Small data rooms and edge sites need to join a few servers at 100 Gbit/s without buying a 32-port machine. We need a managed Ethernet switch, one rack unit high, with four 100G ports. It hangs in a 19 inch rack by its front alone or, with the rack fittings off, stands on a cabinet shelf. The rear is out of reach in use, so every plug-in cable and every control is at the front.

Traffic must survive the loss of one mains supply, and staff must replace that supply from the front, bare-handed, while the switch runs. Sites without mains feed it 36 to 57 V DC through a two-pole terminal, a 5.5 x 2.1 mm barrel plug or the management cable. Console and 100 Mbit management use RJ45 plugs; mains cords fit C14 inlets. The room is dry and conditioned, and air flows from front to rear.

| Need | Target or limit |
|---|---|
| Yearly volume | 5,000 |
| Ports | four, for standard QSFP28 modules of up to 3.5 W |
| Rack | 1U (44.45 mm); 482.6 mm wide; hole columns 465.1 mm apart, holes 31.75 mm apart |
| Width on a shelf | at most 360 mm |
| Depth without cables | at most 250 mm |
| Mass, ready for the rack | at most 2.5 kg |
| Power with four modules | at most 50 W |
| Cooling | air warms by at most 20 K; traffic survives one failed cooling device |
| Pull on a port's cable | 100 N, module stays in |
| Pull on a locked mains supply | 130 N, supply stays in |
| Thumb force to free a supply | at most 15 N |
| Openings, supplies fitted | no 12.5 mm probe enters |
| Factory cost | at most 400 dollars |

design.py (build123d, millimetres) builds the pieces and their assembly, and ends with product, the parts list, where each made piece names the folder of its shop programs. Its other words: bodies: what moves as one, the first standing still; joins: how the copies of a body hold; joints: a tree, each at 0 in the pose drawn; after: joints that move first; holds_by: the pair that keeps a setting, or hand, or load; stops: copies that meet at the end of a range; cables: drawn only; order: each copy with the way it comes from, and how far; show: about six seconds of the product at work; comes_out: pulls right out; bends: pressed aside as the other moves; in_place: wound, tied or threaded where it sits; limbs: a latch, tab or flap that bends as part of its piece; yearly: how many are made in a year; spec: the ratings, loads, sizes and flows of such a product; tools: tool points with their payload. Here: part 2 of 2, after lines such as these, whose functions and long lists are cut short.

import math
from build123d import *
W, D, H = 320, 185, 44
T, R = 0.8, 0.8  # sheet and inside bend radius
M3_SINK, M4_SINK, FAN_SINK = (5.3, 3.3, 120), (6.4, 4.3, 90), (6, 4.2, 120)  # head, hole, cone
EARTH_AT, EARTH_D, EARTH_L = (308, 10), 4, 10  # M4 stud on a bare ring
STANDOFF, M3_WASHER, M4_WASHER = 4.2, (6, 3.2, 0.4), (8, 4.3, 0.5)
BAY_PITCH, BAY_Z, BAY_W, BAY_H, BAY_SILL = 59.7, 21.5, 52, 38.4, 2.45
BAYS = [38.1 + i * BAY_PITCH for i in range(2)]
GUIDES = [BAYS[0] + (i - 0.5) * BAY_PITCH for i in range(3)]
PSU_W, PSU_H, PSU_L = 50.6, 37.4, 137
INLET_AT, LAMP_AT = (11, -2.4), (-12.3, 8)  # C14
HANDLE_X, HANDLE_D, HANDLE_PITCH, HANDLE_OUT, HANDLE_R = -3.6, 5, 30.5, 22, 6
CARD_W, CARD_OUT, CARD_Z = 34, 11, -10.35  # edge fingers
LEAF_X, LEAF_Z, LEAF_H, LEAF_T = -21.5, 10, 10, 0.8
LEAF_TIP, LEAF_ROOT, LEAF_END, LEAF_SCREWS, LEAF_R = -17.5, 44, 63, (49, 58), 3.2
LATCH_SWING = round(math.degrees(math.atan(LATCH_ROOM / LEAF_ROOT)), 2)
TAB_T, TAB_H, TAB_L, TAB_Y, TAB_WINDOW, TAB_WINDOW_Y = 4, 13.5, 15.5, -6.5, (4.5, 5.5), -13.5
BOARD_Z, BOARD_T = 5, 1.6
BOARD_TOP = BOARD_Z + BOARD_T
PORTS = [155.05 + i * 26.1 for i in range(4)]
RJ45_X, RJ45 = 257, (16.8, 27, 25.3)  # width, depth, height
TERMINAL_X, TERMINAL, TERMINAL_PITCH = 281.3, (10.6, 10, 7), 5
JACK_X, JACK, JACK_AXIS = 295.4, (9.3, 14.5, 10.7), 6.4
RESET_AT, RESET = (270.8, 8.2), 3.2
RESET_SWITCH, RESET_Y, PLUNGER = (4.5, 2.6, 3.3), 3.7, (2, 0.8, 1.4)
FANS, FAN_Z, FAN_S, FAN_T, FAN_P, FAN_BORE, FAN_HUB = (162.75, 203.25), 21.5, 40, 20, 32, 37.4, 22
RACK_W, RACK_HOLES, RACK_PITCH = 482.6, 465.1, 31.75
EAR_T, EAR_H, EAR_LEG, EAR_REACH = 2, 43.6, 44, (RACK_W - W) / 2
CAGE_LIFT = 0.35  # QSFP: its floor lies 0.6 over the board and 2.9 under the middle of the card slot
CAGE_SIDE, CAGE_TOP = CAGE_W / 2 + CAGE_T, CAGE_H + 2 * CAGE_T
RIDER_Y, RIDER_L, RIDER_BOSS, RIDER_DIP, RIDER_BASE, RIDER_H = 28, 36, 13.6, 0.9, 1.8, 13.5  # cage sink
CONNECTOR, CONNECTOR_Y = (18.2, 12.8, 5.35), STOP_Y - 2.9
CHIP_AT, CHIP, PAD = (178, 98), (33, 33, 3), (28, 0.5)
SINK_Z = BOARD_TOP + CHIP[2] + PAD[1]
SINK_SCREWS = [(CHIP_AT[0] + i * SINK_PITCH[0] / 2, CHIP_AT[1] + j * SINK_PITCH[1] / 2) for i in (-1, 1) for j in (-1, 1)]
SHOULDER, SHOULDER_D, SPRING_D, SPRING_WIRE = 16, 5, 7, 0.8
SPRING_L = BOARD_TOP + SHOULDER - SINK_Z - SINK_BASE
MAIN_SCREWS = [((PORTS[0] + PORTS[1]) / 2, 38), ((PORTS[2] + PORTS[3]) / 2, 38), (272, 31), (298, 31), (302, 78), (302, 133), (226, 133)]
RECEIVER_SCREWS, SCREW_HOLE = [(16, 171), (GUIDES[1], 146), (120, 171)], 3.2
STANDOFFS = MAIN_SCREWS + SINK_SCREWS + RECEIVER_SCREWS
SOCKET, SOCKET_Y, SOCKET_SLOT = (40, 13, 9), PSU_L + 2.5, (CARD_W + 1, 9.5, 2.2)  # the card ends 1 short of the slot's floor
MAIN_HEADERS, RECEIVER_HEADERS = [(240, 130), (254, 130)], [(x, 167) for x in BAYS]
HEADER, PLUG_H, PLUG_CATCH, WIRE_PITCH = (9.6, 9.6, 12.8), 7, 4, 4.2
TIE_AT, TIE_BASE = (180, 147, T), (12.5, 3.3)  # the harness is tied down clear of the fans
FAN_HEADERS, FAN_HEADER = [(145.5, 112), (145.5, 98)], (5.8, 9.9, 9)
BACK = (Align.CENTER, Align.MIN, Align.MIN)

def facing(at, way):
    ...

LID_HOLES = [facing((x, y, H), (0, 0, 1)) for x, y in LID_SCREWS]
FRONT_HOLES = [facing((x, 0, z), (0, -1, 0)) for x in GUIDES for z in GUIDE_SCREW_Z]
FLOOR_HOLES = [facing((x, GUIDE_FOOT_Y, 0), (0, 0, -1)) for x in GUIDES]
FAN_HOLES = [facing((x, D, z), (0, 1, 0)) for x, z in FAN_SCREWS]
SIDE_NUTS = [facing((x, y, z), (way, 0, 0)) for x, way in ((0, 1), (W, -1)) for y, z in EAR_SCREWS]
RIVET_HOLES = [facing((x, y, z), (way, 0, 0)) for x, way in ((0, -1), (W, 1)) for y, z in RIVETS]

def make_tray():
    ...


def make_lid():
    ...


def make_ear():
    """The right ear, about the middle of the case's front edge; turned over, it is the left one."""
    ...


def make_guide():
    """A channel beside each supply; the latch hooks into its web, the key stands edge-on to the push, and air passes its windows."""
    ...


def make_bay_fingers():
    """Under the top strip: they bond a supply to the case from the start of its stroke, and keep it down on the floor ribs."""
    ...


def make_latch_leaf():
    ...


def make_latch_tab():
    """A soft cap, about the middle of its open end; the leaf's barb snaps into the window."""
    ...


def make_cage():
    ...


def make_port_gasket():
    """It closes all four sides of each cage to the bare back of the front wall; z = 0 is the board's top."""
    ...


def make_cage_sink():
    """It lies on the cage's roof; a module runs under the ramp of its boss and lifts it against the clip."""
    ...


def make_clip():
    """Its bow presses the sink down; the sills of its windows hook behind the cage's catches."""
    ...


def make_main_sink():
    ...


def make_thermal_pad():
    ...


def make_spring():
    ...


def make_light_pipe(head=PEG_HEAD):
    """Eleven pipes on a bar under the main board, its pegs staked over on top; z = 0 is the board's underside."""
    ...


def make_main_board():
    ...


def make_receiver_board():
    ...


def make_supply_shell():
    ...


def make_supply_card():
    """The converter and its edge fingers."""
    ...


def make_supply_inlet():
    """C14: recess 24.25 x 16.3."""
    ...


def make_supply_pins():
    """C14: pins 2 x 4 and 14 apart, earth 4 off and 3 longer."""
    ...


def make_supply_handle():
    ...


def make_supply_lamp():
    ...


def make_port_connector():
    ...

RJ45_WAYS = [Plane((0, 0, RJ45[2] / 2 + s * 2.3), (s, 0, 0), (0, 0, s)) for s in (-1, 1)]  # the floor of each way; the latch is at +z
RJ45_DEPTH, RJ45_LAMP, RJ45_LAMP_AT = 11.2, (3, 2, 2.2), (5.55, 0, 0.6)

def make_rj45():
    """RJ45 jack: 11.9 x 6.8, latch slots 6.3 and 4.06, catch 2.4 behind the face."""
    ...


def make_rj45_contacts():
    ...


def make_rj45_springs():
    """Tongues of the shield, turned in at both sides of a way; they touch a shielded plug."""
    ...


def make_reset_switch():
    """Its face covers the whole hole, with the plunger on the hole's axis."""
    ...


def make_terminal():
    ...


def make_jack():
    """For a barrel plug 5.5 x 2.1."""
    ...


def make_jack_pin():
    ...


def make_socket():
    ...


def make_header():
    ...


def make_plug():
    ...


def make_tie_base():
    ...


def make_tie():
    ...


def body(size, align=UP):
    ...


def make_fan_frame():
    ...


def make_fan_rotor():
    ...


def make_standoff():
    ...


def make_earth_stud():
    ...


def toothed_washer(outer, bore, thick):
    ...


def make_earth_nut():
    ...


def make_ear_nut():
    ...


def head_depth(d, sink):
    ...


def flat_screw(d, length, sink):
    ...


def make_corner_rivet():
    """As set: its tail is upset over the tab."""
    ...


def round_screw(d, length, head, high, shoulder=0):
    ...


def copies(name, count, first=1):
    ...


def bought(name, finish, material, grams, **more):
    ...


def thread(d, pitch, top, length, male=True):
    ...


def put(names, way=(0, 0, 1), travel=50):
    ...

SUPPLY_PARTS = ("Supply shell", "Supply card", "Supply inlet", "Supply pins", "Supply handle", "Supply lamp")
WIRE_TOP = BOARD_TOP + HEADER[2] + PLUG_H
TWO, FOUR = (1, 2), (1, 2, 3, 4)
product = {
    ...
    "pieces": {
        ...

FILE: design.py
        "Ear screw": bought("countersunk screw M4 x 5, small head, cross recess", "nickel", "steel", 0.6, threads=thread(4, 0.7, head_depth(4, M4_SINK), 5)),
        "Fan screw": bought("countersunk fan screw 4 x 10, thread-forming", "blackened steel", "steel", 0.9, threads=thread(4, -1.4, head_depth(4, FAN_SINK), 10)),
        "Sink screw": bought("shoulder screw 5 x 16, M3 x 5", "nickel", "steel", 3.5, threads=thread(3, 0.5, 0, 5)),
        "Board screw": {"bought": "ISO7045 M3x5"},
        "Leaf screw": {"bought": "ISO7045 M2.5x4"},
    },

    "bodies": {
        "case": ["Tray-1"],
        **{f"supply {i}": [f"{n}-{i}" for n in (*SUPPLY_PARTS, "Latch leaf", "Latch tab")] + copies("Leaf screw", 2, 2 * i - 1) for i in TWO},
        **{f"rotor {i}": [f"Fan rotor-{i}"] for i in TWO},
    },
    "joins": [
        *[[n, "Tray-1", "press"] for n in copies("Standoff", len(STANDOFFS)) + ["Earth stud-1"] + copies("Ear nut", 8)],
        *[[n, "Main board-1", "solder"] for n in ["Switch chip-1", "RJ45 jack-1", "Reset switch-1", "Terminal header-1", "Barrel jack-1"]
          + copies("Port connector", 4) + copies("Power header", 2) + copies("Fan connector", 2)],
        *[[n, "Receiver board-1", "solder"] for n in copies("Edge socket", 2) + copies("Power header", 2, 3)],
        *[[n, "Main board-1", "press"] for n in copies("Cage", 4)],
        *[[n, "Tray-1", "stake"] for n in copies("Corner rivet", 4)],
        ["Light pipe-1", "Main board-1", "stake"],
        *[[f"Clip-{i}", f"Cage-{i}", "snap"] for i in FOUR],
        *[[f"Harness plug-{i}", f"Power header-{i}", "snap"] for i in FOUR],
        *[[f"Latch tab-{i}", f"Latch leaf-{i}", "snap"] for i in TWO],
        ["Thermal pad-1", "Main sink-1", "glue"],  # the pad is self-adhesive on that side
        *[[n, "Tray-1", "glue"] for n in copies("Bay fingers", 2) + ["Port gasket-1"]],  # conductive tape, on bare zinc
        ["Tie base-1", "Tray-1", "glue"], ["Cable tie-1", "Tie base-1", "tie"],
    ],
    "limbs": [{"name": f"latch {i}", "of": f"Latch leaf-{i}", "box": [[-PSU_W, LEAF_TIP - 1, -PSU_H], [0, LEAF_ROOT, PSU_H]],
               "at": [x + LEAF_X + LEAF_T / 2, LEAF_ROOT, BAY_Z + LEAF_Z], "axis": [0, 0, 1], "range": [0, LATCH_SWING], "with": [f"Latch tab-{i}"]} for i, x in zip(TWO, BAYS)],
    "joints": [
        *[{"name": f"pull {i}", "type": "slide", "on": "case", "moves": f"supply {i}", "at": [x, 0, BAY_Z], "axis": [0, -1, 0], "range": [0, PSU_L + CARD_OUT + 2],
           "comes_out": True, "after": {f"latch {i}": 4}, "holds_by": [f"Latch leaf-{i}", f"Guide-{i}"]} for i, x in zip(TWO, BAYS)],
        *[{"name": f"fan {i}", "type": "hinge", "on": "case", "moves": f"rotor {i}", "at": [x, D, FAN_Z], "axis": [0, 1, 0]} for i, x in zip(TWO, FANS)],
    ],
    "stops": [*[{"joint": f"pull {i}", "at": 0, "between": [f"Supply shell-{i}", f"Guide-{i}"]} for i in TWO],
              *[{"joint": f"latch {i}", "at": LATCH_SWING, "between": [f"latch {i}", f"Supply shell-{i}"]} for i in TWO]],
    "bends": [[f"Bay fingers-{i}", f"Supply shell-{i}"] for i in TWO],
    "cables": [  # PVC-insulated wire, 0.8 mm2 in the harness
        *[{"d": 2, "finish": colour + " rubber", "through": [
            ["case", [a[0] + dx, a[1] + dy, WIRE_TOP], [0, 0, 1]],
            ["case", [a[0] + 14, a[1] + dy, 35 + dx / 2], [1, 0, 0]],
            *[["case", [TIE_AT[0] + x, TIE_AT[1] + (k - 0.5) * WIRE_PITCH + dy / 2, z + dx / 2], [1, 0, 0]] for x, z in ((-48, 31), (0, T + TIE_BASE[1] + 2), (48, 33))],
            ["case", [b[0] + dx, b[1] + dy, WIRE_TOP], [0, 0, -1]]]}
          for k, (a, b) in enumerate(zip(RECEIVER_HEADERS, MAIN_HEADERS))
          for dx, dy, colour in ((-WIRE_PITCH / 2, -WIRE_PITCH / 2, "red"), (WIRE_PITCH / 2, -WIRE_PITCH / 2, "blue"), (-WIRE_PITCH / 2, WIRE_PITCH / 2, "black"), (WIRE_PITCH / 2, WIRE_PITCH / 2, "black"))],
        *[{"d": 1.2, "finish": colour + " rubber", "through": [
            ["case", [x - 17 + j * 1.3, D - T - FAN_T, 4], [0, -1, 0]],
            ["case", [x - 18 - 10 * k + j * 1.3, 157 - j * k * 1.3, 4], [-k, k - 1, 0]],
            ["case", [143.5 + 4 * k + j * 1.3, 149, 6], [0, -1, 0]],
            ["case", [143.5 + 4 * k, 134, 18 + j * 1.3 + 3 * k], [0, -1, 0]],
            ["case", [hx, hy + j * 2.5, BOARD_TOP + FAN_HEADER[2]], [0, 0, -1]]]}
          for k, (x, (hx, hy)) in enumerate(zip(FANS, FAN_HEADERS)) for j, colour in ((-1, "black"), (0, "red"), (1, "blue"))],
    ],
    "order": [
        put(["Tray-1"]),  # its standoffs and nuts are clinched in before the powder coat
        put(copies("Corner rivet", 2), (-1, 0, 0), 15), put(copies("Corner rivet", 2, 3), (1, 0, 0), 15),
        *[{"put": copies("Ear nut", 4, first), "path": [[15 * way, 0, 0], [0, 25, 0], [0, 0, 50]]} for first, way in ((1, 1), (5, -1))],
        put(copies("Standoff", len(STANDOFFS)), (0, 0, -1)),
        {"put": ["Earth stud-1"], "path": [[0, -25, 0], [0, 0, 50]]}, put(["Earth washer-1"], (0, 1, 0)), put(["Earth nut-1"], (0, 1, 0)),
        {"put": copies("Bay fingers", 2), "path": [[0, 0, -3], [0, 25, 0], [0, 0, 50]]},
        {"put": ["Port gasket-1"], "path": [[0, 25, 0], [0, 0, 50]]},
        {"group": "main", "steps": [
            put(["Main board-1"]),
            put(["Switch chip-1"] + copies("Port connector", 4) + copies("Power header", 2) + copies("Fan connector", 2) + ["Reset switch-1", "Terminal header-1"]),
            put(["RJ45 jack-1", *copies("RJ45 contacts", 2), *copies("RJ45 springs", 2), "Green lamp-1", "Yellow lamp-1"]),
            put(["Barrel jack-1", "Barrel pin-1"]),
            put(["Light pipe-1"], (0, 0, -1)), put(copies("Cage", 4)), put(copies("Cage sink", 4)), put(copies("Clip", 4))]},
        {"put": ["@main"], "path": [[0, 4, 0], [0, 0, 4], [0, 24, 0], [0, 0, 50]]},
        put(copies("Board screw", len(MAIN_SCREWS))),
        {"group": "sink", "steps": [put(["Main sink-1"]), put(["Thermal pad-1"], (0, 0, -1))]},
        put(["@sink"]), put(copies("Spring", 4)), put(copies("Sink screw", 4)),
        {"put": copies("Guide", 3), "path": [[0, 0, 4.3], [0, 27, 0], [5, 0, 0], [0, 0, 50]]},
        put(copies("Case screw", 6, 7), (0, -1, 0)), put(copies("Case screw", 3, 13), (0, 0, -1)),
        {"group": "receiver", "steps": [put(["Receiver board-1"]), put(copies("Edge socket", 2) + copies("Power header", 2, 3))]},
        put(["@receiver"]), put(copies("Toothed washer", len(RECEIVER_SCREWS))),
        put(copies("Board screw", len(RECEIVER_SCREWS), len(MAIN_SCREWS) + 1)),
        *[{"put": [f"Fan frame-{i}", f"Fan rotor-{i}"], "path": [[0, -10, 0], [0, 0, 50]]} for i in TWO],
        put(copies("Fan screw", 4), (0, 1, 0)),
        put(["Tie base-1"]), put(copies("Harness plug", 4)), {"put": ["Cable tie-1"], "in_place": "tied"},
        put(["Lid-1"]), put(copies("Case screw", 6)),
        put(["Ear-1"], (-1, 0, 0)), put(copies("Ear screw", 4), (-1, 0, 0), 15),
        put(["Ear-2"], (1, 0, 0)), put(copies("Ear screw", 4, 5), (1, 0, 0), 15),
        *[step for i in TWO for step in (
            {"group": f"supply {i}", "steps": [
                put([f"{n}-{i}" for n in SUPPLY_PARTS]),
                {"put": [f"Latch leaf-{i}"], "path": [[0, 19, 0], [-20, 0, 0]]},
                put(copies("Leaf screw", 2, 2 * i - 1), (-1, 0, 0)), put([f"Latch tab-{i}"], (0, -1, 0))]},
            put([f"@supply {i}"], (0, -1, 0), PSU_L + CARD_OUT + 2))],
    ],
    "show": [
        {"light": True, "move": {"fan 1": 720, "fan 2": 720}, "seconds": 1, "steady": True},
        {"move": {"latch 2": 4}, "seconds": 0.5},
        {"move": {"pull 2": 120}, "seconds": 2},
        {"move": {"pull 2": 0}, "seconds": 2},
        {"move": {"latch 2": 0}, "seconds": 0.5},
    ],
    "spec": {
        "size": [RACK_W, None, H], "grams": 1840, "volts": 230, "watts": 41, "ip": 20,  # the mass is rated without the ears, which add 150 g
        "mates": [["Ear-1", "rack 19 1U"], ["Cage-1", "QSFP cage"], ["RJ45 jack-1", "RJ45 jack"], ["Supply inlet-1", "C14"], ["Fan frame-1", "fan 40"]],
        "loads": [{"on": "Cage-1", "newtons": 125, "way": [0, -1, 0]}, {"on": "Supply handle-1", "newtons": 150, "way": [0, -1, 0]}],
        "swap": {"pull": [0, -1, 0], "grip": "Supply handle-1", "release": "latch 1", "tools": False},
        "air": {"in": [0, -1, 0], "watts": 41, "rise": 15},
    },
}

if __name__ == "__main__":
    def repeat(piece, places):
        return [place * piece for place in places]

    def on_board(places, z=0):
        return [Location((x, y, BOARD_TOP + z)) for x, y in places]

    def on_supplies(x=0, y=0, z=0):
        return [Location((bay + x, y, BAY_Z + z)) for bay in BAYS]

    rj45, jack = Location((RJ45_X, 0, BOARD_TOP)), Location((JACK_X, 0, BOARD_TOP))
    fans = [Location((x, D - T, FAN_Z), (90, 0, 0)) for x in FANS]
    inlets = on_supplies(INLET_AT[0], 0, INLET_AT[1])
    riders = [(x, RIDER_Y) for x in PORTS]
    earth = facing((EARTH_AT[0], D, EARTH_AT[1]), (0, 1, 0))
    headers = MAIN_HEADERS + RECEIVER_HEADERS
    assembly = Compound(children=[
        Location() * make_tray(),  # Tray-1
        Location((0, 0, H - T)) * make_lid(),  # Lid-1
        *repeat(make_ear(), [Location((0, 0, H / 2), (0, 180, 0)), Location((W, 0, H / 2))]),  # Ear
        *repeat(make_guide(), [Location((x, 0, 0)) for x in GUIDES]),  # Guide
        *repeat(make_bay_fingers(), [Location((x, 0, 0)) for x in BAYS]),  # Bay fingers
        *repeat(make_supply_shell(), on_supplies()),  # Supply shell
        *repeat(make_supply_card(), on_supplies()),  # Supply card
        *repeat(make_supply_inlet(), inlets),  # Supply inlet
        *repeat(make_supply_pins(), inlets),  # Supply pins
        *repeat(make_supply_handle(), on_supplies(HANDLE_X)),  # Supply handle
        *repeat(make_supply_lamp(), on_supplies(LAMP_AT[0], 0, LAMP_AT[1])),  # Supply lamp
        *repeat(make_latch_leaf(), on_supplies()),  # Latch leaf
        *repeat(make_latch_tab(), on_supplies(LEAF_X, TAB_Y, LEAF_Z)),  # Latch tab
        Location((0, 0, BOARD_Z)) * make_main_board(),  # Main board-1
        Location((0, 0, BOARD_Z)) * make_receiver_board(),  # Receiver board-1
        Location((0, 0, BOARD_Z)) * make_light_pipe(),  # Light pipe-1
        *repeat(make_cage(), on_board([(x, 0) for x in PORTS], CAGE_LIFT)),  # Cage
        Location((0, T, BOARD_TOP)) * make_port_gasket(),  # Port gasket-1
        *repeat(make_cage_sink(), on_board(riders, CAGE_LIFT + CAGE_TOP)),  # Cage sink
        *repeat(make_clip(), on_board(riders, CAGE_LIFT)),  # Clip
        *repeat(make_port_connector(), on_board([(x, CONNECTOR_Y) for x in PORTS])),  # Port connector
        Location((*CHIP_AT, BOARD_TOP)) * body(CHIP),  # Switch chip-1
        Location((*CHIP_AT, SINK_Z - PAD[1])) * make_thermal_pad(),  # Thermal pad-1
        Location((*CHIP_AT, SINK_Z)) * make_main_sink(),  # Main sink-1

        *repeat(make_spring(), on_board(SINK_SCREWS, SHOULDER - SPRING_L)),  # Spring
        rj45 * make_rj45(),  # RJ45 jack-1
        *repeat(make_rj45_contacts(), [rj45 * way.location for way in RJ45_WAYS]),  # RJ45 contacts

        *repeat(make_rj45_springs(), [rj45 * way.location for way in RJ45_WAYS]),  # RJ45 springs
        rj45 * Location((-RJ45_LAMP_AT[0], *RJ45_LAMP_AT[1:])) * body(RJ45_LAMP, BACK),  # Green lamp-1
        rj45 * Location(RJ45_LAMP_AT) * body(RJ45_LAMP, BACK),  # Yellow lamp-1
        Location((RESET_AT[0], RESET_Y, BOARD_TOP)) * make_reset_switch(),  # Reset switch-1
        Location((TERMINAL_X, 0, BOARD_TOP)) * make_terminal(),  # Terminal header-1
        jack * make_jack(),  # Barrel jack-1
        jack * make_jack_pin(),  # Barrel pin-1
        *repeat(make_socket(), on_board([(x, SOCKET_Y) for x in BAYS])),  # Edge socket
        *repeat(make_header(), on_board(headers)),  # Power header
        *repeat(make_plug(), on_board(headers, HEADER[2])),  # Harness plug
        Location(TIE_AT) * make_tie_base(),  # Tie base-1
        Location(TIE_AT) * make_tie(),  # Cable tie-1
        *repeat(body(FAN_HEADER), on_board(FAN_HEADERS)),  # Fan connector
        *repeat(make_fan_frame(), fans),  # Fan frame
        *repeat(make_fan_rotor(), fans),  # Fan rotor
        *repeat(make_standoff(), [Location((x, y, 0)) for x, y in STANDOFFS]),  # Standoff
        earth * Location((0, 0, -T)) * make_earth_stud(),  # Earth stud-1
        earth * toothed_washer(*M4_WASHER),  # Earth washer-1
        earth * Location((0, 0, M4_WASHER[2])) * make_earth_nut(),  # Earth nut-1
        *repeat(make_ear_nut(), SIDE_NUTS),  # Ear nut
        *repeat(make_corner_rivet(), RIVET_HOLES),  # Corner rivet
        *repeat(flat_screw(3, 4, M3_SINK), LID_HOLES + FRONT_HOLES + FLOOR_HOLES),  # Case screw
        *repeat(flat_screw(4, 5, M4_SINK), [place * Location((0, 0, -EAR_T), (180, 0, 0)) for place in SIDE_NUTS]),  # Ear screw
        *repeat(flat_screw(4, 10, FAN_SINK), FAN_HOLES),  # Fan screw
        *repeat(round_screw(3, 5, 7.5, 2.5, SHOULDER), on_board(SINK_SCREWS)),  # Sink screw
        *repeat(toothed_washer(*M3_WASHER), on_board(RECEIVER_SCREWS)),  # Toothed washer
        *repeat(round_screw(3, 5, 5.6, 2.4), on_board(MAIN_SCREWS) + on_board(RECEIVER_SCREWS, M3_WASHER[2])),  # Board screw
        *repeat(round_screw(2.5, 4, 5, 2.1), [facing((x + LEAF_X - LEAF_T / 2, y, BAY_Z + LEAF_Z), (-1, 0, 0)) for x in BAYS for y in LEAF_SCREWS]),  # Leaf screw
    ])
